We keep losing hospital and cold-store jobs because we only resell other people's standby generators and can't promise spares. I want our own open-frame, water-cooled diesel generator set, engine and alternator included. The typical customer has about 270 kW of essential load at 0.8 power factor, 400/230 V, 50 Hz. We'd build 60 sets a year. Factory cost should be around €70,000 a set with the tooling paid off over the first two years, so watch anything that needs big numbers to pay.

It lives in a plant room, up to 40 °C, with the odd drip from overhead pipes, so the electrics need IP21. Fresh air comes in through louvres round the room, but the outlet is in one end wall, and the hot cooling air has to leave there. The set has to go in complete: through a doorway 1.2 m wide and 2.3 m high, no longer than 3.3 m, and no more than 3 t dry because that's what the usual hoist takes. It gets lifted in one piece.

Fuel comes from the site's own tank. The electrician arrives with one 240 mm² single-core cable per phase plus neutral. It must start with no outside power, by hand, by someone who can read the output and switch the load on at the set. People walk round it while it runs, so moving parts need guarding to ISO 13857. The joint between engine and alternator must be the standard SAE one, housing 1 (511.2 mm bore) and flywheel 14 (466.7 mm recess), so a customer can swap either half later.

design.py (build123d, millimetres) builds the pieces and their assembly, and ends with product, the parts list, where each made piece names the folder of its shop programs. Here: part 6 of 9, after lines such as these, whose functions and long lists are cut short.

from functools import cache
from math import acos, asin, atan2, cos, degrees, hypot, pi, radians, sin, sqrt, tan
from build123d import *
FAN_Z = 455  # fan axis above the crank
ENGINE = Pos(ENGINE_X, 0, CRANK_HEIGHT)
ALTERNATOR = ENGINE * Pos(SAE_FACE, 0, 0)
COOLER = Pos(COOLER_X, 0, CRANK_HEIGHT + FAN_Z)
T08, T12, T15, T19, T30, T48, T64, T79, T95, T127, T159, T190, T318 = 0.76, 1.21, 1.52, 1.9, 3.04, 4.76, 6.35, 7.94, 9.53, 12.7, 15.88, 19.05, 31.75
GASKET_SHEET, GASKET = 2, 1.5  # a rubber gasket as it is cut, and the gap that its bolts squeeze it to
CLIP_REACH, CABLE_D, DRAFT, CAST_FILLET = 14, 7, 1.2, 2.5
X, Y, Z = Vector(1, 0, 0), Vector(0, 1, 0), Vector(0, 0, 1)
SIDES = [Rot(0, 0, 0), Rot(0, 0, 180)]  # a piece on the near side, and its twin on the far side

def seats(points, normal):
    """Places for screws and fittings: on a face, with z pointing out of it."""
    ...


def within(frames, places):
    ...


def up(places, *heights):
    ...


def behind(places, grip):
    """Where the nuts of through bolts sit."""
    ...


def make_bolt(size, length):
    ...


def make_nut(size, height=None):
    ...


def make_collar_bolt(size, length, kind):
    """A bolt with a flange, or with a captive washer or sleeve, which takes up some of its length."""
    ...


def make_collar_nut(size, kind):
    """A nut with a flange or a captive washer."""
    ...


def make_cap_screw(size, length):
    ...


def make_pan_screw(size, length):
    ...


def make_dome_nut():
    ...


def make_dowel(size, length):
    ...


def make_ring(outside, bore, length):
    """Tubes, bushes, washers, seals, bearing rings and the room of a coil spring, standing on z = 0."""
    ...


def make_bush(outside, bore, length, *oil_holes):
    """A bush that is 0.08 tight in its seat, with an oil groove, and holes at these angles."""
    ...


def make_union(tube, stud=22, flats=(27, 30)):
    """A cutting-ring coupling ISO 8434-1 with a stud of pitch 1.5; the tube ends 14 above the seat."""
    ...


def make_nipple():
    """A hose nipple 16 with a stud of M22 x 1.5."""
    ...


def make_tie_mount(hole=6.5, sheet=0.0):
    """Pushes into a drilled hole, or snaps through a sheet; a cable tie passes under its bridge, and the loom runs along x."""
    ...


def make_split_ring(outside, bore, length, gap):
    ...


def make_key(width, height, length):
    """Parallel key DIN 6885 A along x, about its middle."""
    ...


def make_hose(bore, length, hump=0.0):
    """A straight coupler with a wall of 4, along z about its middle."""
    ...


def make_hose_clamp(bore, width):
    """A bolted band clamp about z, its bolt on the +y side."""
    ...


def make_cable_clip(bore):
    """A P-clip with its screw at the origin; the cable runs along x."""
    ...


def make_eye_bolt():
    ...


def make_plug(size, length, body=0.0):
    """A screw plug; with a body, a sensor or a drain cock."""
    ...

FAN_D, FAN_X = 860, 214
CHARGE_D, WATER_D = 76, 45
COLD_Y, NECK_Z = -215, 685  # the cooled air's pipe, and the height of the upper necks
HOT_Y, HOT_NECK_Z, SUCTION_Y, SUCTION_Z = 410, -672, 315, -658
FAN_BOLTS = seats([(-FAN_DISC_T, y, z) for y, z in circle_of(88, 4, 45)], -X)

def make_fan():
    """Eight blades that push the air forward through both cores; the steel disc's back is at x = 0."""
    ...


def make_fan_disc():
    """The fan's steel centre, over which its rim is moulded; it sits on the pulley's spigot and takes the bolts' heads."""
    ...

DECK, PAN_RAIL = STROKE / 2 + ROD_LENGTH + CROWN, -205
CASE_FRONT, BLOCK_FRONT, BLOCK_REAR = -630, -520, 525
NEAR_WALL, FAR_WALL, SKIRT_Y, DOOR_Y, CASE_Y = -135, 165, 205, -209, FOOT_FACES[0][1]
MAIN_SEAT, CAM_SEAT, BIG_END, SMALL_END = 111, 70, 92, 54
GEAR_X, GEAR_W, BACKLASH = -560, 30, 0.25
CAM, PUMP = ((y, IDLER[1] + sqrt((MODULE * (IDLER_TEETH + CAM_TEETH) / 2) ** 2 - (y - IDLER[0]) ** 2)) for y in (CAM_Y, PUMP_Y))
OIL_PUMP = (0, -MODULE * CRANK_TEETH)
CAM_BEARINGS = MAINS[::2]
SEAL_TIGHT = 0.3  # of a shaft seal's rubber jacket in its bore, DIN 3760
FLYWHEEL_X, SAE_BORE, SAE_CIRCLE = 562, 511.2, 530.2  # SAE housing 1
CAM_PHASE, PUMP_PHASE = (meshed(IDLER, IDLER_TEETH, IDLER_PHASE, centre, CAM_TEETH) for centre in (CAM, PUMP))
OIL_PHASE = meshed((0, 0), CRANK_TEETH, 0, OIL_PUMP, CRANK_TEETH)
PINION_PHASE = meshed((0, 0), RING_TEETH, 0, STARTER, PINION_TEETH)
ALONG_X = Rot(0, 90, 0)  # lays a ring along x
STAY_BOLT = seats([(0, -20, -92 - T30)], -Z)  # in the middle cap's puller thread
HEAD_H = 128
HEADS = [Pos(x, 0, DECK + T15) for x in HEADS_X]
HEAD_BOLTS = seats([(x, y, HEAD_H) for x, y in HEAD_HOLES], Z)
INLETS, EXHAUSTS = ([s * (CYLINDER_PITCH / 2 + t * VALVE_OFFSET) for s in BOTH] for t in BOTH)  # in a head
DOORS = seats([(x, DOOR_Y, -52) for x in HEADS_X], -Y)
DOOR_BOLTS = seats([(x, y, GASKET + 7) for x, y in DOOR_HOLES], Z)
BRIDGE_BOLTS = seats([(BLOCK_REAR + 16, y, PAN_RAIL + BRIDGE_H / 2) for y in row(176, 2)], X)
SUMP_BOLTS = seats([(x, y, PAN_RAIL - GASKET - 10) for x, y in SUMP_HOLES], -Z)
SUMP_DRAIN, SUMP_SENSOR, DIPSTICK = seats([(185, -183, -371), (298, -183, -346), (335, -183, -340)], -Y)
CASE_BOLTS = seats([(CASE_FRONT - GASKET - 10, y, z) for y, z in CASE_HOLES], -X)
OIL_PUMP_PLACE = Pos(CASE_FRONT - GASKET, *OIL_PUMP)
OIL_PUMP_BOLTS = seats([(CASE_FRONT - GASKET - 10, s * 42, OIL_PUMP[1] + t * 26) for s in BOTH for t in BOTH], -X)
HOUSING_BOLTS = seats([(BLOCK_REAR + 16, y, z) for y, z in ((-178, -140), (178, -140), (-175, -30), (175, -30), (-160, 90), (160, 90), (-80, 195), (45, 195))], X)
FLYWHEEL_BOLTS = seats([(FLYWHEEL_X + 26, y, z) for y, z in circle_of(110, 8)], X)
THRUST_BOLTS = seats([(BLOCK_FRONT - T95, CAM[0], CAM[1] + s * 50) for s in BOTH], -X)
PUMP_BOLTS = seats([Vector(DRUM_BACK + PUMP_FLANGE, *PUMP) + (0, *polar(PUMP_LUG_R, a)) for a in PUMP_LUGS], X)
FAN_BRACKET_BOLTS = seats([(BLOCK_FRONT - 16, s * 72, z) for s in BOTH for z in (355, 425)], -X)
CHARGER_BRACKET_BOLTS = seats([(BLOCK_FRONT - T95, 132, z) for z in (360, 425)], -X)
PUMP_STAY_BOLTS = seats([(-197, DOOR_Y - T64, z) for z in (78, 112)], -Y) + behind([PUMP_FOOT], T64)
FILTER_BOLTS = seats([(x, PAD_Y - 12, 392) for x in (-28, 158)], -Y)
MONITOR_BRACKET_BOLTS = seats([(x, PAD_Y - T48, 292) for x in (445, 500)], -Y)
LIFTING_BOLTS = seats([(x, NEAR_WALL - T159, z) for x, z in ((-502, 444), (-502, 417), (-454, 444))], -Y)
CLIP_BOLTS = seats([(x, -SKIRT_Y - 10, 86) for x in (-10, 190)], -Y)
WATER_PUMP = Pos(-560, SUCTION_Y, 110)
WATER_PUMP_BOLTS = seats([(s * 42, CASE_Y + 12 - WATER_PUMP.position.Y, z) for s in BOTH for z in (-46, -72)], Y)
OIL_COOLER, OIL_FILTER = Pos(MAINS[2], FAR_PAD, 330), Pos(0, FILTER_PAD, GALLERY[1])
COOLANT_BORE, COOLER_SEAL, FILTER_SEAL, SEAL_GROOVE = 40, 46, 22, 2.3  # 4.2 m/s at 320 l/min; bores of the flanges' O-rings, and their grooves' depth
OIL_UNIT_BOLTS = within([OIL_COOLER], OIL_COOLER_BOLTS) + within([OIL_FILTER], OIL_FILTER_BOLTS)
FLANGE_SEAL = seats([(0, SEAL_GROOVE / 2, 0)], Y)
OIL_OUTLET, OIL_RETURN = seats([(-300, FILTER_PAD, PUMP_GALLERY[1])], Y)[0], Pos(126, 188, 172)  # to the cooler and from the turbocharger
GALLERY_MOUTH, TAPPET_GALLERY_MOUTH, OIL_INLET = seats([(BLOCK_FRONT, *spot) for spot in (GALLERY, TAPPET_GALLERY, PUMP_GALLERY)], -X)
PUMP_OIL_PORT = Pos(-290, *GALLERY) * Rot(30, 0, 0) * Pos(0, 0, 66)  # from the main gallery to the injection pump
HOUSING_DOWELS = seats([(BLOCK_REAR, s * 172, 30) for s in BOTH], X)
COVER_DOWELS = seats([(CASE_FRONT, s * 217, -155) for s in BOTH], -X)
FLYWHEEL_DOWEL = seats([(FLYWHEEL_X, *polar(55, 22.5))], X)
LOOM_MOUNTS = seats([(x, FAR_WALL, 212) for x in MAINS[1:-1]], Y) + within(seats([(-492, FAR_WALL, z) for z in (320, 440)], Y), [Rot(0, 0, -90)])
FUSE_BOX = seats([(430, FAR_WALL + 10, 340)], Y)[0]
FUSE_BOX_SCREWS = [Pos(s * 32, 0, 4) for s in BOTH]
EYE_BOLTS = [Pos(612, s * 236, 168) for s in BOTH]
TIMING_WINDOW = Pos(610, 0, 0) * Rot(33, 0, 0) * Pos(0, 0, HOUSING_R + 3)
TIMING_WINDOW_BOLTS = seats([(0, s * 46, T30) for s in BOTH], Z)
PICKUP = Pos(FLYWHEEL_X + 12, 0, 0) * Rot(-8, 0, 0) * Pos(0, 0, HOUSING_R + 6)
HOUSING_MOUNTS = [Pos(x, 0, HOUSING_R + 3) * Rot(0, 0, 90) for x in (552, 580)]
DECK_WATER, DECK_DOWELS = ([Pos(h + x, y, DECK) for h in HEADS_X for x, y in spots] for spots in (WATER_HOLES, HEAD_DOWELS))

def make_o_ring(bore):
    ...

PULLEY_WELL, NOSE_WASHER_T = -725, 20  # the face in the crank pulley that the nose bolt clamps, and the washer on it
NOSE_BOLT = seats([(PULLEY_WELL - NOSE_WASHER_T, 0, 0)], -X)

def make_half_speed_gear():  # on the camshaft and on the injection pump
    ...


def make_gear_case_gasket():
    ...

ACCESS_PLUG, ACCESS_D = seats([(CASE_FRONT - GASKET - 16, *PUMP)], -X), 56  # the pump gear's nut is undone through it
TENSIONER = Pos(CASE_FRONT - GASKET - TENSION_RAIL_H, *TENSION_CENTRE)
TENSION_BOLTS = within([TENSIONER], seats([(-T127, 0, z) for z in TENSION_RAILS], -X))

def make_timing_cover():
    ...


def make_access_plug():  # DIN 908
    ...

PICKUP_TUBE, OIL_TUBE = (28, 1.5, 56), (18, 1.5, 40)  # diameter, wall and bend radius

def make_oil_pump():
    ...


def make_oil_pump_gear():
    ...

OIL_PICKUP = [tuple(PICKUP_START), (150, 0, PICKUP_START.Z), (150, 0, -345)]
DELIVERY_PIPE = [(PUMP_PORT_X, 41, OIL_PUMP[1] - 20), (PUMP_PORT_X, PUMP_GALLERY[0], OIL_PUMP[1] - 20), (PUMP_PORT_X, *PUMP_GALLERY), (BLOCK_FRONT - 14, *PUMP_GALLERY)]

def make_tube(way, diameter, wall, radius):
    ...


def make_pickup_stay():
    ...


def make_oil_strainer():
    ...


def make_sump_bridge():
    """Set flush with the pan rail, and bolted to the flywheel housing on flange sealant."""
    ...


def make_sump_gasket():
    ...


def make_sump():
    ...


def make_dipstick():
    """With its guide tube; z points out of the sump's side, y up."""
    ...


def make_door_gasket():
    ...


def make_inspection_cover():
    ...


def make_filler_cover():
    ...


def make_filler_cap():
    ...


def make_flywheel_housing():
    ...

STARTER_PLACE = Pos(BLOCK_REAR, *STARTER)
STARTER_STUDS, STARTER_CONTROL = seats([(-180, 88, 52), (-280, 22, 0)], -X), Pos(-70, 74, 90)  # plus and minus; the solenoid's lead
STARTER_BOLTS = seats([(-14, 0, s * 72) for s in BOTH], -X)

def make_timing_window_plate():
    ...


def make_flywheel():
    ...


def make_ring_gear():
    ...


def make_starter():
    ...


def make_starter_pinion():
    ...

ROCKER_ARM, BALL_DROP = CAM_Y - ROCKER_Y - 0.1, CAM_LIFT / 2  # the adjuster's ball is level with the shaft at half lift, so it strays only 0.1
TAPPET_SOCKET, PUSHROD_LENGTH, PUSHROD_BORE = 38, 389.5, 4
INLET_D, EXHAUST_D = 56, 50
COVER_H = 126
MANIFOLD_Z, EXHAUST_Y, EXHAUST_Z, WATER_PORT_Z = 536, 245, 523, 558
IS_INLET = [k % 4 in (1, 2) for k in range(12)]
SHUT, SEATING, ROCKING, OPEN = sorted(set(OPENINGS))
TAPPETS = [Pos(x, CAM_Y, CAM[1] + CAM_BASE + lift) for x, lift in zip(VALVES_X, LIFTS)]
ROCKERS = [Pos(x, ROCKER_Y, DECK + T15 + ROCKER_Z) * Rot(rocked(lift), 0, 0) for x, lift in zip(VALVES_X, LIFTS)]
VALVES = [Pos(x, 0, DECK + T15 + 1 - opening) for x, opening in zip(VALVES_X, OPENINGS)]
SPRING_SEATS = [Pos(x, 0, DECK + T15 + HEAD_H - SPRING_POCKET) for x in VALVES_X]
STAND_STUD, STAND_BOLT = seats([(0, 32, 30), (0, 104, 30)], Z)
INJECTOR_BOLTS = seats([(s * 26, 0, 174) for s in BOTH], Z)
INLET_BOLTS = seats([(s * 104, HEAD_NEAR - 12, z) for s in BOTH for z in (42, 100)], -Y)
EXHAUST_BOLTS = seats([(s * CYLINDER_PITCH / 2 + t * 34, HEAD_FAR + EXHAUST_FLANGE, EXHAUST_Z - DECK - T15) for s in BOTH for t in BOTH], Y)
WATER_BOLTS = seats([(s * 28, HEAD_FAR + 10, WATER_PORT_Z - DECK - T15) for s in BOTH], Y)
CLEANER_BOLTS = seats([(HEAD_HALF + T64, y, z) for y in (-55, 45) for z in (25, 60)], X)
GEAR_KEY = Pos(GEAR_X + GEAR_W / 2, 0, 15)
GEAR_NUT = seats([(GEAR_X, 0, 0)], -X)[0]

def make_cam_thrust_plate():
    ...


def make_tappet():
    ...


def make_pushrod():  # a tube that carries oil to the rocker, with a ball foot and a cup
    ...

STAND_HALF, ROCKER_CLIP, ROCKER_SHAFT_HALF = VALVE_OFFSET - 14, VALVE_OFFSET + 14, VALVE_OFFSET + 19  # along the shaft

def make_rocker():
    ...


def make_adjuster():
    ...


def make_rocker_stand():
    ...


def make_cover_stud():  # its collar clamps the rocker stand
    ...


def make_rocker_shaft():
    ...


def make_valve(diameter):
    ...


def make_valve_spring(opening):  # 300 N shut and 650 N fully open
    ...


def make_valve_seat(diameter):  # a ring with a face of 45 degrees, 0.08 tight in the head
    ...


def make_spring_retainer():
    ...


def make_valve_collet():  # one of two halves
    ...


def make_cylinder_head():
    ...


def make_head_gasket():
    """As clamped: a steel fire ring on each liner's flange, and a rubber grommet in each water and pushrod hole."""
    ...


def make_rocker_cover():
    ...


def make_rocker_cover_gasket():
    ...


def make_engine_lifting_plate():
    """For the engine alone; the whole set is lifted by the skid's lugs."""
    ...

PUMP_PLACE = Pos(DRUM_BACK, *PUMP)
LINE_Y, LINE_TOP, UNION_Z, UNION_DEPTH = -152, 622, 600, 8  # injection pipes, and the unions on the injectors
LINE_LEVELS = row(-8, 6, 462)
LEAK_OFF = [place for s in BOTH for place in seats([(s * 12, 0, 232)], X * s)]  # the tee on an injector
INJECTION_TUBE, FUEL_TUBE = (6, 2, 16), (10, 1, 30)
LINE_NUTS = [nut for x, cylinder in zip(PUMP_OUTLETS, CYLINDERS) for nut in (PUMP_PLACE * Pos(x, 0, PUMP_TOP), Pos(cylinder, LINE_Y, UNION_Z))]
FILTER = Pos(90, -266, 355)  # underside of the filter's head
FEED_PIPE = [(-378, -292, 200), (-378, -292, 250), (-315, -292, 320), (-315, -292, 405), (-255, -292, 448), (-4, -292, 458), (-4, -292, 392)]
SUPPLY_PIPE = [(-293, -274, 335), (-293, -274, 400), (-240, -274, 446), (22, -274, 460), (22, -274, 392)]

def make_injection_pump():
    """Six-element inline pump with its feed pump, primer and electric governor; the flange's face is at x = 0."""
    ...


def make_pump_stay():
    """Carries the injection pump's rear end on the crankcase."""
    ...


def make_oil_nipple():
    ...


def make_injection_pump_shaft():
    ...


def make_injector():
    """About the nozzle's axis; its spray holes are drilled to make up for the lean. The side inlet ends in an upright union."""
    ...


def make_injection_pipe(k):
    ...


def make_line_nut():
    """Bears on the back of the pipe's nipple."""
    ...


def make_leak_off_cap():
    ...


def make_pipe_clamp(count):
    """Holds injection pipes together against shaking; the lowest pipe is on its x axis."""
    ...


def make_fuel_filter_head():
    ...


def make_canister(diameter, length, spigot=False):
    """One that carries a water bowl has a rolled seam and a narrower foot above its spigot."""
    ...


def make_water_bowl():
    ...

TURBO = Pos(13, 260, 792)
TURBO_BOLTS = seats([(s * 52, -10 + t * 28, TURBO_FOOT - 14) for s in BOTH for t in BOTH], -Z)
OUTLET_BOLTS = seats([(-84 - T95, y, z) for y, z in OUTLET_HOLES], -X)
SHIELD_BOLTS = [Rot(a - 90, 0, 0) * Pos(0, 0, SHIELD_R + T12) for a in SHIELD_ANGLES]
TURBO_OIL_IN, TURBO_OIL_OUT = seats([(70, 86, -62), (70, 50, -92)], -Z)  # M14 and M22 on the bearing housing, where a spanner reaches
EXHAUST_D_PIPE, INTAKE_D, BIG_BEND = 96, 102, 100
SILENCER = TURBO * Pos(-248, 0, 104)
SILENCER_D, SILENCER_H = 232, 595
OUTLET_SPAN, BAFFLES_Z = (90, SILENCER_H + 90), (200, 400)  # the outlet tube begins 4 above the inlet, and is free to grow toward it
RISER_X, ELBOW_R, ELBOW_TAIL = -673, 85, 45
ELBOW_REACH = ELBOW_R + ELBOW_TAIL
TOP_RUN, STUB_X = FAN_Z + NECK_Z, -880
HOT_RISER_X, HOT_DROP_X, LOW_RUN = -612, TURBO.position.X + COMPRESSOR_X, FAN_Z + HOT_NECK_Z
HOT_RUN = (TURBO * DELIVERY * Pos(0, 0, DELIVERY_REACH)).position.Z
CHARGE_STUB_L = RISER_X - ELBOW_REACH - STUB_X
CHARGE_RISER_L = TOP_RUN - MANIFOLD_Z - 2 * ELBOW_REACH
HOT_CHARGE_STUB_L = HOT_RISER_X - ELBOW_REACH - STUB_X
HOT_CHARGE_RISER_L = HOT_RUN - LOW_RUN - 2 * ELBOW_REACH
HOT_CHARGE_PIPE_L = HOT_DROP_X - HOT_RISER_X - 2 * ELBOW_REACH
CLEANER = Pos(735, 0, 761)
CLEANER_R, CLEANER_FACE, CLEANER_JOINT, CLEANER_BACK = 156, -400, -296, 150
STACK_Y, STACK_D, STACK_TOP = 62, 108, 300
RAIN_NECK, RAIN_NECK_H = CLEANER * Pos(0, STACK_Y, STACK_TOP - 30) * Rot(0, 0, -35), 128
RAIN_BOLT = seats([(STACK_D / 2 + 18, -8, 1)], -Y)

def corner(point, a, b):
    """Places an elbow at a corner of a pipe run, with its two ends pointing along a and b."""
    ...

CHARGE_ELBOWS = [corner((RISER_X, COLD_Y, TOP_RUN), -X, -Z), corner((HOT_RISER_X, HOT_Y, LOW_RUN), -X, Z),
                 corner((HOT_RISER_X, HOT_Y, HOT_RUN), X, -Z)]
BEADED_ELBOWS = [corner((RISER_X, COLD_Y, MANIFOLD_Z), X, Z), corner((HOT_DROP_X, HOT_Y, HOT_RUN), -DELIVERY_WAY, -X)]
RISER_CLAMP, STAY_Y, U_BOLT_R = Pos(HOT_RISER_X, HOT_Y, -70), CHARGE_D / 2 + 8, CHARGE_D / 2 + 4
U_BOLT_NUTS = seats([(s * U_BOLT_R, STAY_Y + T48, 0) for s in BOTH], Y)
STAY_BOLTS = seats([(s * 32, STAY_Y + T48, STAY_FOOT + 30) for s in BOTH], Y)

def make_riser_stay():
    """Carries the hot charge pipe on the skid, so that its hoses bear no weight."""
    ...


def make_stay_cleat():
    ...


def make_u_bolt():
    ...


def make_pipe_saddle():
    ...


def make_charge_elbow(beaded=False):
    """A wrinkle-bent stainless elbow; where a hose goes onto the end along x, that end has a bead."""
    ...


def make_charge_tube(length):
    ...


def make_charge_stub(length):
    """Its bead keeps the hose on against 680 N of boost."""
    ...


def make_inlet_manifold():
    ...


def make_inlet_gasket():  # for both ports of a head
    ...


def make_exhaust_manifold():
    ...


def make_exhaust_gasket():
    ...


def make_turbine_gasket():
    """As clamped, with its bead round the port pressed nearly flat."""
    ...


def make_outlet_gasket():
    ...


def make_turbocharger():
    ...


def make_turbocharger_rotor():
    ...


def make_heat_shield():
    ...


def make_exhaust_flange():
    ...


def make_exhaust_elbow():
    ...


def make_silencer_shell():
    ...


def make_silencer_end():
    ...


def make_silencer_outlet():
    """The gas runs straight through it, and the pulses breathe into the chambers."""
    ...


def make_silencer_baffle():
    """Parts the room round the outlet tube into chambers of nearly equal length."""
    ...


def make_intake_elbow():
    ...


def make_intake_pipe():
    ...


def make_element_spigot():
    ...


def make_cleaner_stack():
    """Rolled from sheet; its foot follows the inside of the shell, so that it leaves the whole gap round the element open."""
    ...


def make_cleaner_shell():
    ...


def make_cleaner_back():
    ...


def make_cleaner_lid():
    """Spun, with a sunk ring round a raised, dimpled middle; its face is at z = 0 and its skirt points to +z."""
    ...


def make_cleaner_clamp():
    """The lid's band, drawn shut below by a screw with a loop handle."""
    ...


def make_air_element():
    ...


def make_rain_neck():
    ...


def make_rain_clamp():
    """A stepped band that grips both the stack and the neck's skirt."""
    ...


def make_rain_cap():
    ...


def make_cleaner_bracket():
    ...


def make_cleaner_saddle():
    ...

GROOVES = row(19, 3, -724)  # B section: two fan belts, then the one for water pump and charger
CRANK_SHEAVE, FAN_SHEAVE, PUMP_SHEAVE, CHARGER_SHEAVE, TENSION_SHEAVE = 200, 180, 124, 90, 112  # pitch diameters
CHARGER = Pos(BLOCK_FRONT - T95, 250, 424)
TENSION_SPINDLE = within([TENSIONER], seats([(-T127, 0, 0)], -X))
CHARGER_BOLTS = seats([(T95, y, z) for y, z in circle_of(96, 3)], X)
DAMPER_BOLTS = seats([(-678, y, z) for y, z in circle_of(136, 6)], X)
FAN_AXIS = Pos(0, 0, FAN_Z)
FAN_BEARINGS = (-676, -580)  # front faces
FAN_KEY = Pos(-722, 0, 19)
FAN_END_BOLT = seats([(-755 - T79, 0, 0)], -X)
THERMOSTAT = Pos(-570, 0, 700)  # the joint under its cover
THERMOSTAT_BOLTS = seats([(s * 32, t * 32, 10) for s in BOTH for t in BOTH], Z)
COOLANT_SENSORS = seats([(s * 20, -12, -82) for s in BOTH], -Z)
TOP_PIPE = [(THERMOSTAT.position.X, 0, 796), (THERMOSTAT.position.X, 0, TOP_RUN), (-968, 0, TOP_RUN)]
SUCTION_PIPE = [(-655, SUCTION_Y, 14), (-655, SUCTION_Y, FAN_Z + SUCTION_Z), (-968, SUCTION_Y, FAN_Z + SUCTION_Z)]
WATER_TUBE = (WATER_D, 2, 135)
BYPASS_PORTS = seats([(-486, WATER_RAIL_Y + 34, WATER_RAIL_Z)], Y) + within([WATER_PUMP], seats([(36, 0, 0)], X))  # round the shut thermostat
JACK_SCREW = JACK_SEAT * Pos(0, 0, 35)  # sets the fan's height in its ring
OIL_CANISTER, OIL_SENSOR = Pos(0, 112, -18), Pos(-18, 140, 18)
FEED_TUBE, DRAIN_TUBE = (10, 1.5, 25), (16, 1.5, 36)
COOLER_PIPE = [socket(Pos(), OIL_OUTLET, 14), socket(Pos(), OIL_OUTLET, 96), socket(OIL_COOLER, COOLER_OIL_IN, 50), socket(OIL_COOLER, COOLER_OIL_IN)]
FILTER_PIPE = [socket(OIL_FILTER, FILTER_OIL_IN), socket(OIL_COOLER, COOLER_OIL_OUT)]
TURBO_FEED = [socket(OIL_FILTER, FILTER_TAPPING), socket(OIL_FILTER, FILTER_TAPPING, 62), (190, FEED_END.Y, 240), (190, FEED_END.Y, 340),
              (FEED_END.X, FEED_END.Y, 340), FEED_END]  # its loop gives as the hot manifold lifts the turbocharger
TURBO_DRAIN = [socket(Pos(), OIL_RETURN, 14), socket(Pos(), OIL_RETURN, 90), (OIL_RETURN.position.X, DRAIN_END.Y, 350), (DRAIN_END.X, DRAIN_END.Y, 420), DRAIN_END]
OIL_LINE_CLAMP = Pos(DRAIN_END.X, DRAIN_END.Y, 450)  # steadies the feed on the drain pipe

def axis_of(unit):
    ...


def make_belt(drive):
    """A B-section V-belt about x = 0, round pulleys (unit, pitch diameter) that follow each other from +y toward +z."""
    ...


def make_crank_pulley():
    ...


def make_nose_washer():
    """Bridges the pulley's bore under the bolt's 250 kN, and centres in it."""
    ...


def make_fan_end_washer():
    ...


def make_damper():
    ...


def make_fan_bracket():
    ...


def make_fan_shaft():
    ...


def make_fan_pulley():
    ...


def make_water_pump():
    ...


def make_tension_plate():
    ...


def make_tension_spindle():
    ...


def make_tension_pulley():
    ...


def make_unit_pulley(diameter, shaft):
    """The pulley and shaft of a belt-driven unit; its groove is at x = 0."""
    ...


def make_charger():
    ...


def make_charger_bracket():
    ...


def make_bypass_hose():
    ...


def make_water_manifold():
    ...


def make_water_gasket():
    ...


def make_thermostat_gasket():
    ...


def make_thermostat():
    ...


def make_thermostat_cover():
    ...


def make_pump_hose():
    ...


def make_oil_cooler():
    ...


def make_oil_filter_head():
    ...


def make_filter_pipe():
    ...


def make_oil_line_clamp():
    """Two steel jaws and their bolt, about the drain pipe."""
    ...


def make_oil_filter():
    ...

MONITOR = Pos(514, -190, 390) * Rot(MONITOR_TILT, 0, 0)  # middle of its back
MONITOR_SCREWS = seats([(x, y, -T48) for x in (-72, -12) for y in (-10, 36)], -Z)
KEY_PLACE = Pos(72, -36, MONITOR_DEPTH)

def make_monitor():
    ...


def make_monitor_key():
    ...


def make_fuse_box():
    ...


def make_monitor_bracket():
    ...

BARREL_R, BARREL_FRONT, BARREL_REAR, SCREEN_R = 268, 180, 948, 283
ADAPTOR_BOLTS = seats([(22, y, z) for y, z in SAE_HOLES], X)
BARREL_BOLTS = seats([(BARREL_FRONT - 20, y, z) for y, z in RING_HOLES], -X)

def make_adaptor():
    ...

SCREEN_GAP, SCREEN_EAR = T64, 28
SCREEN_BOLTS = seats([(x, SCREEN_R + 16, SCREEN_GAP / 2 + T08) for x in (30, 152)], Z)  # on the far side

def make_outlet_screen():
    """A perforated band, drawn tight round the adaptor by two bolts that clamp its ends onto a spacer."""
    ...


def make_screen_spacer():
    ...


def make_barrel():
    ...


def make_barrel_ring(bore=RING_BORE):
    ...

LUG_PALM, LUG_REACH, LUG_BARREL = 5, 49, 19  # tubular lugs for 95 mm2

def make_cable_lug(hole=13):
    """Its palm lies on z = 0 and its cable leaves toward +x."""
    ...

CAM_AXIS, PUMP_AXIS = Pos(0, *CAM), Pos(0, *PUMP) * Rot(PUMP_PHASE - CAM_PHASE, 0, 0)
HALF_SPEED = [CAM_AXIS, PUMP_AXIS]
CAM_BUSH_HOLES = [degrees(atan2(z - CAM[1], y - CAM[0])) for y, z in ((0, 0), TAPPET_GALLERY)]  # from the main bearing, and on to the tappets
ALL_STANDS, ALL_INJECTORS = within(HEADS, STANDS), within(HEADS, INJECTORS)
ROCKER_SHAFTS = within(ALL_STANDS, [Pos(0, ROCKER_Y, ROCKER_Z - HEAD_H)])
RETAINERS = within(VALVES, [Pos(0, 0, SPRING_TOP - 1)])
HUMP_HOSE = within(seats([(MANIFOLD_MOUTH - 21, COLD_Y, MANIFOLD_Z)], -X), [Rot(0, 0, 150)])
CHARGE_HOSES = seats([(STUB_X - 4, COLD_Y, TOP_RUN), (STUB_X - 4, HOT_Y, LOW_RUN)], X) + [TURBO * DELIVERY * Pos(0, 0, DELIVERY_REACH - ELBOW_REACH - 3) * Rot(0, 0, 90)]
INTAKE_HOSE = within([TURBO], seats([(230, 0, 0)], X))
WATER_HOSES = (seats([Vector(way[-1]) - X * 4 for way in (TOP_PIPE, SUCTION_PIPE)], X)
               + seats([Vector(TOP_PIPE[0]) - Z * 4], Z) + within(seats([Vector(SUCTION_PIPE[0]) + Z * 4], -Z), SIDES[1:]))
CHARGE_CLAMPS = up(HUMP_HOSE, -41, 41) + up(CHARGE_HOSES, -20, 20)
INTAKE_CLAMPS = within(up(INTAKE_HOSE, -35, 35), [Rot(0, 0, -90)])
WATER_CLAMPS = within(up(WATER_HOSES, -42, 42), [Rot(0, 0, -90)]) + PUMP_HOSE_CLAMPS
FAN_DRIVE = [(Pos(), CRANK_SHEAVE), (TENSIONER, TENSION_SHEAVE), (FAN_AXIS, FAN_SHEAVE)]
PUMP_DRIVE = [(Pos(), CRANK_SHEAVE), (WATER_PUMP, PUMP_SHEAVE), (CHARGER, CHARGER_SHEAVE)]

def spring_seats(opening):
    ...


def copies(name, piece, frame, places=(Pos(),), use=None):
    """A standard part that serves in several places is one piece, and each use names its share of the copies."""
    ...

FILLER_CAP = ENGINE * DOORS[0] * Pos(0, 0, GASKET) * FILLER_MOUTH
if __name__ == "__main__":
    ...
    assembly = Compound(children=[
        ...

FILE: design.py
        *copies("Cam bush", make_bush(CAM_SEAT, 64, 26, *CAM_BUSH_HOLES), ENGINE, seats([(x - 13, *CAM) for x in CAM_BEARINGS], X)),  # Cam bush
        *copies("Cam plug", make_dowel(CAM_SEAT + 0.08, 3), ENGINE, seats([(BLOCK_REAR - 1, *CAM)], -X)),  # Cam plug
        *copies("Cam thrust plate", make_cam_thrust_plate(), ENGINE * Pos(BLOCK_FRONT, *CAM)),  # Cam thrust plate
        *copies("Engine bolt M8x25", make_bolt(8, 25), ENGINE, THRUST_BOLTS, use="Thrust plate bolt"),  # Engine bolt M8x25
        *copies("Half-speed gear", make_half_speed_gear(), ENGINE, within(HALF_SPEED, [Pos(GEAR_X, 0, 0) * Rot(CAM_PHASE, 0, 0)])),  # Half-speed gear
        *copies("Gear key", make_key(10, 8, 25), ENGINE, within(HALF_SPEED, [GEAR_KEY])),  # Gear key
        *copies("Gear nut", make_collar_nut(20, "flange"), ENGINE, within(HALF_SPEED, [GEAR_NUT])),  # Gear nut
        *copies("Gear case gasket", make_gear_case_gasket(), ENGINE * Pos(CASE_FRONT, 0, 0)),  # Gear case gasket
        *copies("Timing cover", make_timing_cover(), ENGINE * Pos(CASE_FRONT - GASKET, 0, 0)),  # Timing cover
        *copies("Timing cover bolt", make_bolt(6, 25), ENGINE, CASE_BOLTS),  # Timing cover bolt
        *copies("Timing cover dowel", make_dowel(6, 20), ENGINE, up(COVER_DOWELS, -10)),  # Timing cover dowel
        *copies("Access plug", make_access_plug(), ENGINE, ACCESS_PLUG),  # Access plug
        *copies("Front oil seal", make_ring(110 + SEAL_TIGHT, 90 - SEAL_TIGHT, 12), ENGINE, seats([(CASE_FRONT - GASKET - 3, 0, 0)], -X)),  # Front oil seal
        *copies("Rear oil seal", make_ring(180 + SEAL_TIGHT, 150 - SEAL_TIGHT, 13), ENGINE, seats([(BLOCK_REAR + 3, 0, 0)], X)),  # Rear oil seal
        *copies("Oil pump", make_oil_pump(), ENGINE * OIL_PUMP_PLACE),  # Oil pump
        *copies("Oil pump gear", make_oil_pump_gear(), ENGINE * Pos(GEAR_X, *OIL_PUMP) * Rot(OIL_PHASE, 0, 0)),  # Oil pump gear
        *copies("Engine bolt M8x25", make_bolt(8, 25), ENGINE, OIL_PUMP_BOLTS, use="Oil pump bolt"),  # Engine bolt M8x25
        *copies("Oil pickup", make_tube(OIL_PICKUP, *PICKUP_TUBE), ENGINE),  # Oil pickup
        *copies("Oil strainer", make_oil_strainer(), ENGINE * Pos(OIL_PICKUP[-1])),  # Oil strainer
        *copies("Pickup stay", make_pickup_stay(), ENGINE),  # Pickup stay
        *copies("Bolt M8x16", make_bolt(8, 16), ENGINE, STAY_BOLT, use="Pickup stay bolt"),  # Bolt M8x16
        *copies("Oil delivery pipe", make_tube(DELIVERY_PIPE, *OIL_TUBE), ENGINE),  # Oil delivery pipe
        *copies("Oil pipe union", make_union(OIL_TUBE[0]), ENGINE * OIL_INLET, use="Delivery pipe union"),  # Oil pipe union
        *copies("Sump gasket", make_sump_gasket(), ENGINE * Pos(0, 0, PAN_RAIL)),  # Sump gasket
        *copies("Sump bridge", make_sump_bridge(), ENGINE),  # Sump bridge
        *copies("Bolt M8x30", make_bolt(8, 30), ENGINE, BRIDGE_BOLTS, use="Bridge bolt"),  # Bolt M8x30
        *copies("Sump", make_sump(), ENGINE),  # Sump
        *copies("Engine bolt M8x25", make_bolt(8, 25), ENGINE, SUMP_BOLTS, use="Sump bolt"),  # Engine bolt M8x25
        *copies("Drain plug", make_plug(20, 14), ENGINE * SUMP_DRAIN),  # Drain plug
        *copies("Oil temperature sensor", make_plug(12, 14, 22), ENGINE * SUMP_SENSOR),  # Oil temperature sensor
        *copies("Dipstick", make_dipstick(), ENGINE * DIPSTICK),  # Dipstick
        *copies("Inspection gasket", make_door_gasket(), ENGINE, DOORS),  # Inspection gasket
        *copies("Filler cover", make_filler_cover(), ENGINE, up(DOORS[:1], GASKET)),  # Filler cover
        *copies("Inspection cover", make_inspection_cover(), ENGINE, up(DOORS[1:], GASKET)),  # Inspection cover
        *copies("Bolt M6x20", make_bolt(6, 20), ENGINE, within(DOORS, DOOR_BOLTS), use="Inspection bolt"),  # Bolt M6x20
        *copies("Oil filler cap", make_filler_cap(), FILLER_CAP),  # Oil filler cap
        *copies("Flywheel housing", make_flywheel_housing(), ENGINE),  # Flywheel housing
        *copies("Engine bolt M12x35", make_bolt(12, 35), ENGINE, HOUSING_BOLTS, use="Housing bolt"),  # Engine bolt M12x35
        *copies("Dowel 12x28", make_dowel(12, 28), ENGINE, up(HOUSING_DOWELS, -14), use="Housing dowel"),  # Dowel 12x28
        *copies("Eye bolt", make_eye_bolt(), ENGINE, EYE_BOLTS),  # Eye bolt
        *copies("Timing window plate", make_timing_window_plate(), ENGINE * TIMING_WINDOW),  # Timing window plate
        *copies("Bolt M6x12", make_bolt(6, 12), ENGINE * TIMING_WINDOW, TIMING_WINDOW_BOLTS, use="Timing window bolt"),  # Bolt M6x12
        *copies("Speed pickup", make_plug(16, 28, 26), ENGINE * PICKUP),  # Speed pickup
        *copies("Flywheel", make_flywheel(), ENGINE * Pos(FLYWHEEL_X, 0, 0)),  # Flywheel
        *copies("Ring gear", make_ring_gear(), ENGINE * Pos(FLYWHEEL_X - 1, 0, 0)),  # Ring gear
        *copies("Flywheel bolt", make_bolt(16, 50), ENGINE, FLYWHEEL_BOLTS),  # Flywheel bolt
        *copies("Dowel 12x28", make_dowel(12, 28), ENGINE, up(FLYWHEEL_DOWEL, -14), use="Flywheel dowel"),  # Dowel 12x28
        *copies("Starter", make_starter(), ENGINE * STARTER_PLACE),  # Starter
        *copies("Starter pinion", make_starter_pinion(), ENGINE * STARTER_PLACE * Rot(PINION_PHASE, 0, 0)),  # Starter pinion
        *copies("Engine bolt M12x35", make_bolt(12, 35), ENGINE * STARTER_PLACE, STARTER_BOLTS, use="Starter bolt"),  # Engine bolt M12x35
        *copies("Starter lug", make_cable_lug(10.5), ENGINE * STARTER_PLACE, STARTER_STUDS),  # Starter lug
        *copies("Nut M10", make_nut(10), ENGINE * STARTER_PLACE, up(STARTER_STUDS, LUG_PALM), use="Starter nut"),  # Nut M10
        *copies("Head gasket", make_head_gasket(), ENGINE, HEADS),  # Head gasket
        *copies("Cylinder head", make_cylinder_head(), ENGINE, HEADS),  # Cylinder head
        *copies("Head bolt", make_bolt(16, 160), ENGINE, within(HEADS, HEAD_BOLTS)),  # Head bolt
        *copies("Dowel 12x28", make_dowel(12, 28), ENGINE, up(DECK_DOWELS, -13), use="Head dowel"),  # Dowel 12x28
        *copies("Valve guide", make_ring(18.04, 11.06, 58), ENGINE, up(SPRING_SEATS, -42)),  # Valve guide
        *copies("Inlet seat ring", make_valve_seat(INLET_D), ENGINE, within(HEADS, [Pos(x, 0, 0) for x in INLETS])),  # Inlet seat ring
        *copies("Exhaust seat ring", make_valve_seat(EXHAUST_D), ENGINE, within(HEADS, [Pos(x, 0, 0) for x in EXHAUSTS])),  # Exhaust seat ring
        *copies("Inlet valve", make_valve(INLET_D), ENGINE, [v for v, inlet in zip(VALVES, IS_INLET) if inlet]),  # Inlet valve
        *copies("Exhaust valve", make_valve(EXHAUST_D), ENGINE, [v for v, inlet in zip(VALVES, IS_INLET) if not inlet]),  # Exhaust valve
        *copies("Valve spring", make_valve_spring(SHUT), ENGINE, spring_seats(SHUT)),  # Valve spring
        *copies("Rocking valve spring", make_valve_spring(ROCKING), ENGINE, spring_seats(ROCKING)),  # Rocking valve spring
        *copies("Seating valve spring", make_valve_spring(SEATING), ENGINE, spring_seats(SEATING)),  # Seating valve spring
        *copies("Open valve spring", make_valve_spring(OPEN), ENGINE, spring_seats(OPEN)),  # Open valve spring
        *copies("Spring retainer", make_spring_retainer(), ENGINE, RETAINERS),  # Spring retainer
        *copies("Valve collet", make_valve_collet(), ENGINE, within(RETAINERS, SIDES)),  # Valve collet
        *copies("Tappet", make_tappet(), ENGINE, TAPPETS),  # Tappet
        *copies("Pushrod", make_pushrod(), ENGINE, up(TAPPETS, TAPPET_SOCKET)),  # Pushrod
        *copies("Rocker", make_rocker(), ENGINE, ROCKERS),  # Rocker
        *copies("Adjuster", make_adjuster(), ENGINE, within(ROCKERS, [Pos(0, ROCKER_ARM, -BALL_DROP)])),  # Adjuster
        *copies("Rocker stand", make_rocker_stand(), ENGINE, ALL_STANDS),  # Rocker stand
        *copies("Rocker shaft", make_rocker_shaft(), ENGINE, ROCKER_SHAFTS),  # Rocker shaft
        *copies("Rocker circlip", make_split_ring(29, 22.9, 1.2, 4), ENGINE, [p * side * Pos(ROCKER_CLIP + 0.05, 0, 0) * ALONG_X for p in ROCKER_SHAFTS for side in SIDES[::-1]]),  # Rocker circlip
        *copies("Stand bolt", make_bolt(10, 45), ENGINE, within(ALL_STANDS, [STAND_BOLT])),  # Stand bolt
        *copies("Cover stud", make_cover_stud(), ENGINE, within(ALL_STANDS, [STAND_STUD])),  # Cover stud
        *copies("Rocker cover gasket", make_rocker_cover_gasket(), ENGINE, up(HEADS, HEAD_H)),  # Rocker cover gasket
        *copies("Rocker cover", make_rocker_cover(), ENGINE, up(HEADS, HEAD_H + GASKET)),  # Rocker cover
        *copies("Cover nut", make_dome_nut(), ENGINE, up(within(ALL_STANDS, [STAND_STUD]), GASKET + COVER_H - 18)),  # Cover nut
        *copies("Engine lifting plate", make_engine_lifting_plate(), ENGINE * Pos(0, NEAR_WALL, 0)),  # Engine lifting plate
        *copies("Engine bolt M10x35", make_bolt(10, 35), ENGINE, LIFTING_BOLTS, use="Lifting plate bolt"),  # Engine bolt M10x35
        *copies("Injection pump", make_injection_pump(), ENGINE * PUMP_PLACE),  # Injection pump

        *copies("Injection pump shaft", make_injection_pump_shaft(), ENGINE * PUMP_AXIS),  # Injection pump shaft
        *copies("Engine bolt M10x35", make_bolt(10, 35), ENGINE, PUMP_BOLTS, use="Injection pump bolt"),  # Engine bolt M10x35
        *copies("Pump stay", make_pump_stay(), ENGINE),  # Pump stay
        *copies("Engine bolt M8x25", make_bolt(8, 25), ENGINE, PUMP_STAY_BOLTS, use="Pump stay bolt"),  # Engine bolt M8x25
        *copies("Oil nipple", make_oil_nipple(), ENGINE * PUMP_OIL_PORT),  # Oil nipple
        *copies("Injector", make_injector(), ENGINE, ALL_INJECTORS),  # Injector
        *copies("Injector bolt", make_bolt(8, 35), ENGINE, within(ALL_INJECTORS, INJECTOR_BOLTS)),  # Injector bolt
        *copies("Leak-off cap", make_leak_off_cap(), ENGINE * ALL_INJECTORS[-1] * LEAK_OFF[1]),  # Leak-off cap
        *copies("First injection pipe", make_injection_pipe(0), ENGINE),  # First injection pipe
        *copies("Second injection pipe", make_injection_pipe(1), ENGINE),  # Second injection pipe
        *copies("Third injection pipe", make_injection_pipe(2), ENGINE),  # Third injection pipe
        *copies("Fourth injection pipe", make_injection_pipe(3), ENGINE),  # Fourth injection pipe
        *copies("Fifth injection pipe", make_injection_pipe(4), ENGINE),  # Fifth injection pipe
        *copies("Sixth injection pipe", make_injection_pipe(5), ENGINE),  # Sixth injection pipe
        *copies("Injection pipe nut", make_line_nut(), ENGINE, LINE_NUTS),  # Injection pipe nut
        *copies("Pipe clip", make_pipe_clamp(4), ENGINE, [Pos(x, LINE_Y, LINE_LEVELS[5]) for x in (-139, -72, 92, 195)]),  # Pipe clip
        *copies("Feed pipe", make_tube(FEED_PIPE, *FUEL_TUBE), ENGINE),  # Feed pipe
        *copies("Supply pipe", make_tube(SUPPLY_PIPE, *FUEL_TUBE), ENGINE),  # Supply pipe
        *copies("Fuel filter head", make_fuel_filter_head(), ENGINE * FILTER),  # Fuel filter head
        *copies("Fuel filter", make_canister(108, 240, True), ENGINE * FILTER),  # Fuel filter
        *copies("Water bowl", make_water_bowl(), ENGINE * FILTER * Pos(0, 0, -240)),  # Water bowl
        *copies("Engine bolt M8x25", make_bolt(8, 25), ENGINE, FILTER_BOLTS, use="Fuel filter bolt"),  # Engine bolt M8x25
        *copies("Inlet manifold", make_inlet_manifold(), ENGINE),  # Inlet manifold
        *copies("Inlet gasket", make_inlet_gasket(), ENGINE, HEADS),  # Inlet gasket
        *copies("Engine bolt M8x25", make_bolt(8, 25), ENGINE, within(HEADS, INLET_BOLTS), use="Inlet bolt"),  # Engine bolt M8x25
        *copies("Exhaust manifold", make_exhaust_manifold(), ENGINE),  # Exhaust manifold
        *copies("Exhaust gasket", make_exhaust_gasket(), ENGINE, HEADS),  # Exhaust gasket
        *copies("Bolt M10x30", make_bolt(10, 30), ENGINE, within(HEADS, EXHAUST_BOLTS), use="Exhaust bolt"),  # Bolt M10x30
        *copies("Turbocharger", make_turbocharger(), ENGINE * TURBO),  # Turbocharger
        *copies("Turbocharger rotor", make_turbocharger_rotor(), ENGINE * TURBO),  # Turbocharger rotor
        *copies("Turbocharger bolt", make_collar_bolt(10, 60, "sleeve"), ENGINE * TURBO, TURBO_BOLTS),  # Turbocharger bolt
        *copies("Turbine gasket", make_turbine_gasket(), ENGINE * TURBO),  # Turbine gasket
        *copies("Outlet gasket", make_outlet_gasket(), ENGINE * TURBO * Pos(-84, 0, 0)),  # Outlet gasket
        *copies("Heat shield", make_heat_shield(), ENGINE * TURBO),  # Heat shield
        *copies("Heat shield bolt", make_bolt(6, 12), ENGINE * TURBO, SHIELD_BOLTS),  # Heat shield bolt
        *copies("Exhaust flange", make_exhaust_flange(), ENGINE * TURBO * Pos(-84, 0, 0)),  # Exhaust flange
        *copies("Exhaust flange bolt", make_bolt(8, 20), ENGINE * TURBO, OUTLET_BOLTS),  # Exhaust flange bolt
        *copies("Exhaust elbow", make_exhaust_elbow(), ENGINE * corner((SILENCER.position.X, TURBO.position.Y, TURBO.position.Z), X, Z)),  # Exhaust elbow
        *copies("Silencer shell", make_silencer_shell(), ENGINE * SILENCER),  # Silencer shell
        *copies("Silencer end", make_silencer_end(), ENGINE, up([SILENCER], -T30, SILENCER_H)),  # Silencer end
        *copies("Silencer baffle", make_silencer_baffle(), ENGINE, up([SILENCER], *BAFFLES_Z)),  # Silencer baffle
        *copies("Silencer outlet", make_silencer_outlet(), ENGINE * SILENCER),  # Silencer outlet
        *copies("Charge elbow", make_charge_elbow(), ENGINE, CHARGE_ELBOWS),  # Charge elbow
        *copies("Beaded elbow", make_charge_elbow(True), ENGINE, BEADED_ELBOWS),  # Beaded elbow
        *copies("Charge stub", make_charge_stub(CHARGE_STUB_L), ENGINE, seats([(STUB_X, COLD_Y, TOP_RUN)], X)),  # Charge stub
        *copies("Charge riser", make_charge_tube(CHARGE_RISER_L), ENGINE * Pos(RISER_X, COLD_Y, MANIFOLD_Z + ELBOW_REACH)),  # Charge riser
        *copies("Hot charge stub", make_charge_stub(HOT_CHARGE_STUB_L), ENGINE, seats([(STUB_X, HOT_Y, LOW_RUN)], X)),  # Hot charge stub
        *copies("Hot charge riser", make_charge_tube(HOT_CHARGE_RISER_L), ENGINE * Pos(HOT_RISER_X, HOT_Y, LOW_RUN + ELBOW_REACH)),  # Hot charge riser
        *copies("Hot charge pipe", make_charge_tube(HOT_CHARGE_PIPE_L), ENGINE, seats([(HOT_RISER_X + ELBOW_REACH, HOT_Y, HOT_RUN)], X)),  # Hot charge pipe
        *copies("Riser stay", make_riser_stay(), ENGINE * RISER_CLAMP),  # Riser stay
        *copies("Stay cleat", make_stay_cleat(), ENGINE * RISER_CLAMP),  # Stay cleat
        *copies("Riser U-bolt", make_u_bolt(), ENGINE * RISER_CLAMP),  # Riser U-bolt
        *copies("Riser saddle", make_pipe_saddle(), ENGINE * RISER_CLAMP),  # Riser saddle
        *copies("Nut M8", make_nut(8), ENGINE * RISER_CLAMP, U_BOLT_NUTS, use="U-bolt nut"),  # Nut M8
        *copies("Bolt M8x20", make_bolt(8, 20), ENGINE * RISER_CLAMP, STAY_BOLTS, use="Stay bolt"),  # Bolt M8x20
        *copies("Hump hose", make_hose(CHARGE_D, 110, 12), ENGINE, HUMP_HOSE),  # Hump hose
        *copies("Charge hose", make_hose(CHARGE_D, 76), ENGINE, CHARGE_HOSES),  # Charge hose
        *copies("Charge clamp", make_hose_clamp(CHARGE_D + 8, 22), ENGINE, CHARGE_CLAMPS),  # Charge clamp
        *copies("Intake hose", make_hose(INTAKE_D, 84), ENGINE, INTAKE_HOSE),  # Intake hose
        *copies("Intake clamp", make_hose_clamp(INTAKE_D + 8, 10), ENGINE, INTAKE_CLAMPS),  # Intake clamp
        *copies("Intake pipe", make_intake_pipe(), ENGINE, up(INTAKE_HOSE, 4)),  # Intake pipe
        *copies("Intake elbow", make_intake_elbow(), ENGINE * corner((CLEANER.position.X, TURBO.position.Y, TURBO.position.Z), -X, -Y)),  # Intake elbow
        *copies("Cleaner shell", make_cleaner_shell(), ENGINE * CLEANER),  # Cleaner shell
        *copies("Cleaner back", make_cleaner_back(), ENGINE * CLEANER * Pos(0, CLEANER_BACK, 0)),  # Cleaner back
        *copies("Element spigot", make_element_spigot(), ENGINE * CLEANER, seats([(0, CLEANER_BACK, 0)], -Y)),  # Element spigot
        *copies("Cleaner lid", make_cleaner_lid(), ENGINE * CLEANER, seats([(0, CLEANER_FACE, 0)], Y)),  # Cleaner lid
        *copies("Cleaner clamp", make_cleaner_clamp(), ENGINE * CLEANER * Pos(0, CLEANER_JOINT, 0)),  # Cleaner clamp
        *copies("Air element", make_air_element(), ENGINE * CLEANER),  # Air element
        *copies("Cleaner stack", make_cleaner_stack(), ENGINE * CLEANER * Pos(0, STACK_Y, 0)),  # Cleaner stack
        *copies("Rain cap neck", make_rain_neck(), ENGINE * RAIN_NECK),  # Rain cap neck
        *copies("Rain cap", make_rain_cap(), ENGINE * RAIN_NECK * Pos(0, 0, RAIN_NECK_H)),  # Rain cap
        *copies("Rain cap clamp", make_rain_clamp(), ENGINE * RAIN_NECK),  # Rain cap clamp
        *copies("Bolt M8x30", make_bolt(8, 30), ENGINE * RAIN_NECK, RAIN_BOLT, use="Rain cap bolt"),  # Bolt M8x30
        *copies("Nut M8", make_nut(8), ENGINE * RAIN_NECK, behind(RAIN_BOLT, 16), use="Rain cap nut"),  # Nut M8
        *copies("Cleaner bracket", make_cleaner_bracket(), ENGINE),  # Cleaner bracket
        *copies("Cleaner saddle", make_cleaner_saddle(), ENGINE * CLEANER, [Pos(0, y, 0) for y in (-100, -20)]),  # Cleaner saddle
        *copies("Bolt M10x20", make_bolt(10, 20), ENGINE * HEADS[2], CLEANER_BOLTS, use="Cleaner bolt"),  # Bolt M10x20
        *copies("Crank pulley", make_crank_pulley(), ENGINE),  # Crank pulley
        *copies("Damper", make_damper(), ENGINE),  # Damper
        *copies("Engine bolt M10x25", make_bolt(10, 25), ENGINE, DAMPER_BOLTS, use="Damper bolt"),  # Engine bolt M10x25
        *copies("Nose washer", make_nose_washer(), ENGINE, up(NOSE_BOLT, -NOSE_WASHER_T)),  # Nose washer
        *copies("Nose bolt", make_bolt(24, 70), ENGINE, NOSE_BOLT),  # Nose bolt
        *copies("Fan bracket", make_fan_bracket(), ENGINE * FAN_AXIS),  # Fan bracket
        *copies("Engine bolt M12x35", make_bolt(12, 35), ENGINE, FAN_BRACKET_BOLTS, use="Fan bracket bolt"),  # Engine bolt M12x35
        *copies("Engine bolt M12x35", make_bolt(12, 35), ENGINE * JACK_SCREW, use="Jack screw"),  # Engine bolt M12x35
        *copies("Fan shaft", make_fan_shaft(), ENGINE * FAN_AXIS),  # Fan shaft
        *copies("Fan bearing inner ring", make_ring(52.8, 40, 18), ENGINE, seats([(x, 0, FAN_Z) for x in FAN_BEARINGS], X)),  # Fan bearing inner ring
        *copies("Fan bearing outer ring", make_ring(80, 52.9, 18), ENGINE, seats([(x, 0, FAN_Z) for x in FAN_BEARINGS], X)),  # Fan bearing outer ring
        *copies("Fan circlip", make_split_ring(83.5, 74, 2.5, 14), ENGINE, seats([(FAN_BEARINGS[0] - 0.1, 0, FAN_Z)], -X)),  # Fan circlip
        *copies("Fan pulley", make_fan_pulley(), ENGINE * FAN_AXIS),  # Fan pulley
        *copies("Key 12x8x50", make_key(12, 8, 50), ENGINE * FAN_AXIS * FAN_KEY, use="Fan key"),  # Key 12x8x50
        *copies("Fan end washer", make_fan_end_washer(), ENGINE * FAN_AXIS, up(FAN_END_BOLT, -T79)),  # Fan end washer
        *copies("Bolt M16x40", make_bolt(16, 40), ENGINE * FAN_AXIS, FAN_END_BOLT, use="Fan end bolt"),  # Bolt M16x40
        *copies("Fan", make_fan(), COOLER * Pos(FAN_X, 0, 0)),  # Fan
        *copies("Fan disc", make_fan_disc(), COOLER * Pos(FAN_X, 0, 0)),  # Fan disc
        *copies("Engine bolt M10x25", make_bolt(10, 25), COOLER * Pos(FAN_X, 0, 0), FAN_BOLTS, use="Fan bolt"),  # Engine bolt M10x25
        *copies("Tension plate", make_tension_plate(), ENGINE * TENSIONER),  # Tension plate
        *copies("Engine bolt M10x25", make_bolt(10, 25), ENGINE, TENSION_BOLTS, use="Tension plate bolt"),  # Engine bolt M10x25
        *copies("Tension spindle", make_tension_spindle(), ENGINE, TENSION_SPINDLE),  # Tension spindle
        *copies("Tension pulley", make_tension_pulley(), ENGINE * Pos(axis_of(TENSIONER))),  # Tension pulley
        *copies("Fan belt", make_belt(FAN_DRIVE), ENGINE, [Pos(x, 0, 0) for x in GROOVES[:2]]),  # Fan belt
        *copies("Water pump belt", make_belt(PUMP_DRIVE), ENGINE * Pos(GROOVES[2], 0, 0)),  # Water pump belt
        *copies("Water pump", make_water_pump(), ENGINE * WATER_PUMP),  # Water pump
        *copies("Water pump pulley", make_unit_pulley(PUMP_SHEAVE, 125), ENGINE * Pos(axis_of(WATER_PUMP) + X * GROOVES[2])),  # Water pump pulley
        *copies("Engine bolt M8x25", make_bolt(8, 25), ENGINE * WATER_PUMP, WATER_PUMP_BOLTS, use="Water pump bolt"),  # Engine bolt M8x25
        *copies("Charger", make_charger(), ENGINE * CHARGER),  # Charger
        *copies("Charger pulley", make_unit_pulley(CHARGER_SHEAVE, 115), ENGINE * Pos(axis_of(CHARGER) + X * GROOVES[2])),  # Charger pulley
        *copies("Charger bracket", make_charger_bracket(), ENGINE * CHARGER),  # Charger bracket
        *copies("Engine bolt M8x25", make_bolt(8, 25), ENGINE * CHARGER, CHARGER_BOLTS, use="Charger bolt"),  # Engine bolt M8x25
        *copies("Engine bolt M10x25", make_bolt(10, 25), ENGINE, CHARGER_BRACKET_BOLTS, use="Charger bracket bolt"),  # Engine bolt M10x25
        *copies("Water manifold", make_water_manifold(), ENGINE),  # Water manifold
        *copies("Water gasket", make_water_gasket(), ENGINE, HEADS),  # Water gasket
        *copies("Engine bolt M8x25", make_bolt(8, 25), ENGINE, within(HEADS, WATER_BOLTS), use="Water manifold bolt"),  # Engine bolt M8x25
        *copies("Thermostat", make_thermostat(), ENGINE * THERMOSTAT),  # Thermostat
        *copies("Thermostat gasket", make_thermostat_gasket(), ENGINE * THERMOSTAT),  # Thermostat gasket
        *copies("Thermostat cover", make_thermostat_cover(), ENGINE * THERMOSTAT),  # Thermostat cover
        *copies("Engine bolt M8x25", make_bolt(8, 25), ENGINE * THERMOSTAT, THERMOSTAT_BOLTS, use="Thermostat bolt"),  # Engine bolt M8x25
        *copies("Coolant sensor", make_plug(12, 14, 22), ENGINE * THERMOSTAT, COOLANT_SENSORS),  # Coolant sensor
        *copies("Bypass nipple", make_nipple(), ENGINE, BYPASS_PORTS),  # Bypass nipple
        *copies("Bypass hose", make_bypass_hose(), ENGINE),  # Bypass hose
        *copies("Bypass clamp", make_hose_clamp(23, 10), ENGINE, up(BYPASS_PORTS, 20)),  # Bypass clamp
        *copies("Top water pipe", make_tube(TOP_PIPE, *WATER_TUBE), ENGINE),  # Top water pipe
        *copies("Suction pipe", make_tube(SUCTION_PIPE, *WATER_TUBE), ENGINE),  # Suction pipe
        *copies("Water hose", make_hose(WATER_D, 104), ENGINE, WATER_HOSES),  # Water hose
        *copies("Pump hose", make_pump_hose(), ENGINE),  # Pump hose
        *copies("Water clamp", make_hose_clamp(WATER_D + 8, 12), ENGINE, WATER_CLAMPS),  # Water clamp
        *copies("Oil cooler", make_oil_cooler(), ENGINE * OIL_COOLER),  # Oil cooler
        *copies("Oil cooler O-ring", make_o_ring(COOLER_SEAL), ENGINE * OIL_COOLER, FLANGE_SEAL),  # Oil cooler O-ring
        *copies("Oil filter head", make_oil_filter_head(), ENGINE * OIL_FILTER),  # Oil filter head
        *copies("Oil filter O-ring", make_o_ring(FILTER_SEAL), ENGINE * OIL_FILTER, FLANGE_SEAL),  # Oil filter O-ring
        *copies("Oil filter", make_oil_filter(), ENGINE * OIL_FILTER * OIL_CANISTER),  # Oil filter
        *copies("Oil pressure sensor", make_plug(12, 12, 40), ENGINE * OIL_FILTER * OIL_SENSOR),  # Oil pressure sensor
        *copies("Engine bolt M12x35", make_bolt(12, 35), ENGINE, OIL_UNIT_BOLTS, use="Oil unit bolt"),  # Engine bolt M12x35
        *copies("Oil pipe union", make_union(OIL_TUBE[0]), ENGINE * OIL_OUTLET, use="Cooler pipe union"),  # Oil pipe union
        *copies("Drain pipe union", make_union(DRAIN_TUBE[0]), ENGINE * OIL_RETURN, use="Oil return union"),  # Drain pipe union
        *copies("Drain pipe union", make_union(DRAIN_TUBE[0]), ENGINE * TURBO * TURBO_OIL_OUT, use="Turbo drain union"),  # Drain pipe union
        *copies("Turbo feed union", make_union(FEED_TUBE[0], 14, (19, 19)), ENGINE * TURBO * TURBO_OIL_IN),  # Turbo feed union
        *copies("Oil line clamp", make_oil_line_clamp(), ENGINE * OIL_LINE_CLAMP),  # Oil line clamp
        *copies("Oil cooler pipe", make_tube(COOLER_PIPE, *OIL_TUBE), ENGINE),  # Oil cooler pipe
        *copies("Oil filter pipe", make_filter_pipe(), ENGINE * Pos(FILTER_PIPE[0])),  # Oil filter pipe
        *copies("Turbo feed pipe", make_tube(TURBO_FEED, *FEED_TUBE), ENGINE),  # Turbo feed pipe
        *copies("Turbo drain pipe", make_tube(TURBO_DRAIN, *DRAIN_TUBE), ENGINE),  # Turbo drain pipe
        *copies("Engine monitor", make_monitor(), ENGINE * MONITOR),  # Engine monitor
        *copies("Start key", make_monitor_key(), ENGINE * MONITOR * KEY_PLACE),  # Start key
        *copies("Monitor bracket", make_monitor_bracket(), ENGINE),  # Monitor bracket
        *copies("Screw M5x12", make_pan_screw(5, 12), ENGINE * MONITOR, MONITOR_SCREWS, use="Monitor screw"),  # Screw M5x12
        *copies("Bolt M8x16", make_bolt(8, 16), ENGINE, MONITOR_BRACKET_BOLTS, use="Monitor bracket bolt"),  # Bolt M8x16
        *copies("Cable clip", make_cable_clip(CABLE_D), ENGINE, up(CLIP_BOLTS, -2)),  # Cable clip
        *copies("Bolt M6x12", make_bolt(6, 12), ENGINE, CLIP_BOLTS, use="Cable clip bolt"),  # Bolt M6x12
        *copies("Tie mount", make_tie_mount(), ENGINE, LOOM_MOUNTS + HOUSING_MOUNTS),  # Tie mount
        *copies("Fuse box", make_fuse_box(), ENGINE * FUSE_BOX),  # Fuse box
        *copies("Bolt M6x12", make_bolt(6, 12), ENGINE * FUSE_BOX, FUSE_BOX_SCREWS, use="Fuse box screw"),  # Bolt M6x12
        *copies("Adaptor", make_adaptor(), ALTERNATOR),  # Adaptor
        *copies("Bolt M10x40", make_bolt(10, 40), ALTERNATOR, ADAPTOR_BOLTS, use="Adaptor bolt"),  # Bolt M10x40
        *copies("Barrel bolt", make_cap_screw(10, 35), ALTERNATOR, BARREL_BOLTS),  # Barrel bolt
        *copies("Outlet screen", make_outlet_screen(), ALTERNATOR),  # Outlet screen
        *copies("Screen spacer", make_screen_spacer(), ALTERNATOR),  # Screen spacer
        *copies("Bolt M6x20", make_bolt(6, 20), ALTERNATOR, SCREEN_BOLTS, use="Screen bolt"),  # Bolt M6x20
        *copies("Nut M6", make_nut(6), ALTERNATOR, behind(SCREEN_BOLTS, SCREEN_GAP + 2 * T08), use="Screen nut"),  # Nut M6
        *copies("Barrel", make_barrel(), ALTERNATOR),  # Barrel
        *copies("Barrel ring", make_barrel_ring(), ALTERNATOR * Pos(BARREL_FRONT, 0, 0)),  # Barrel ring
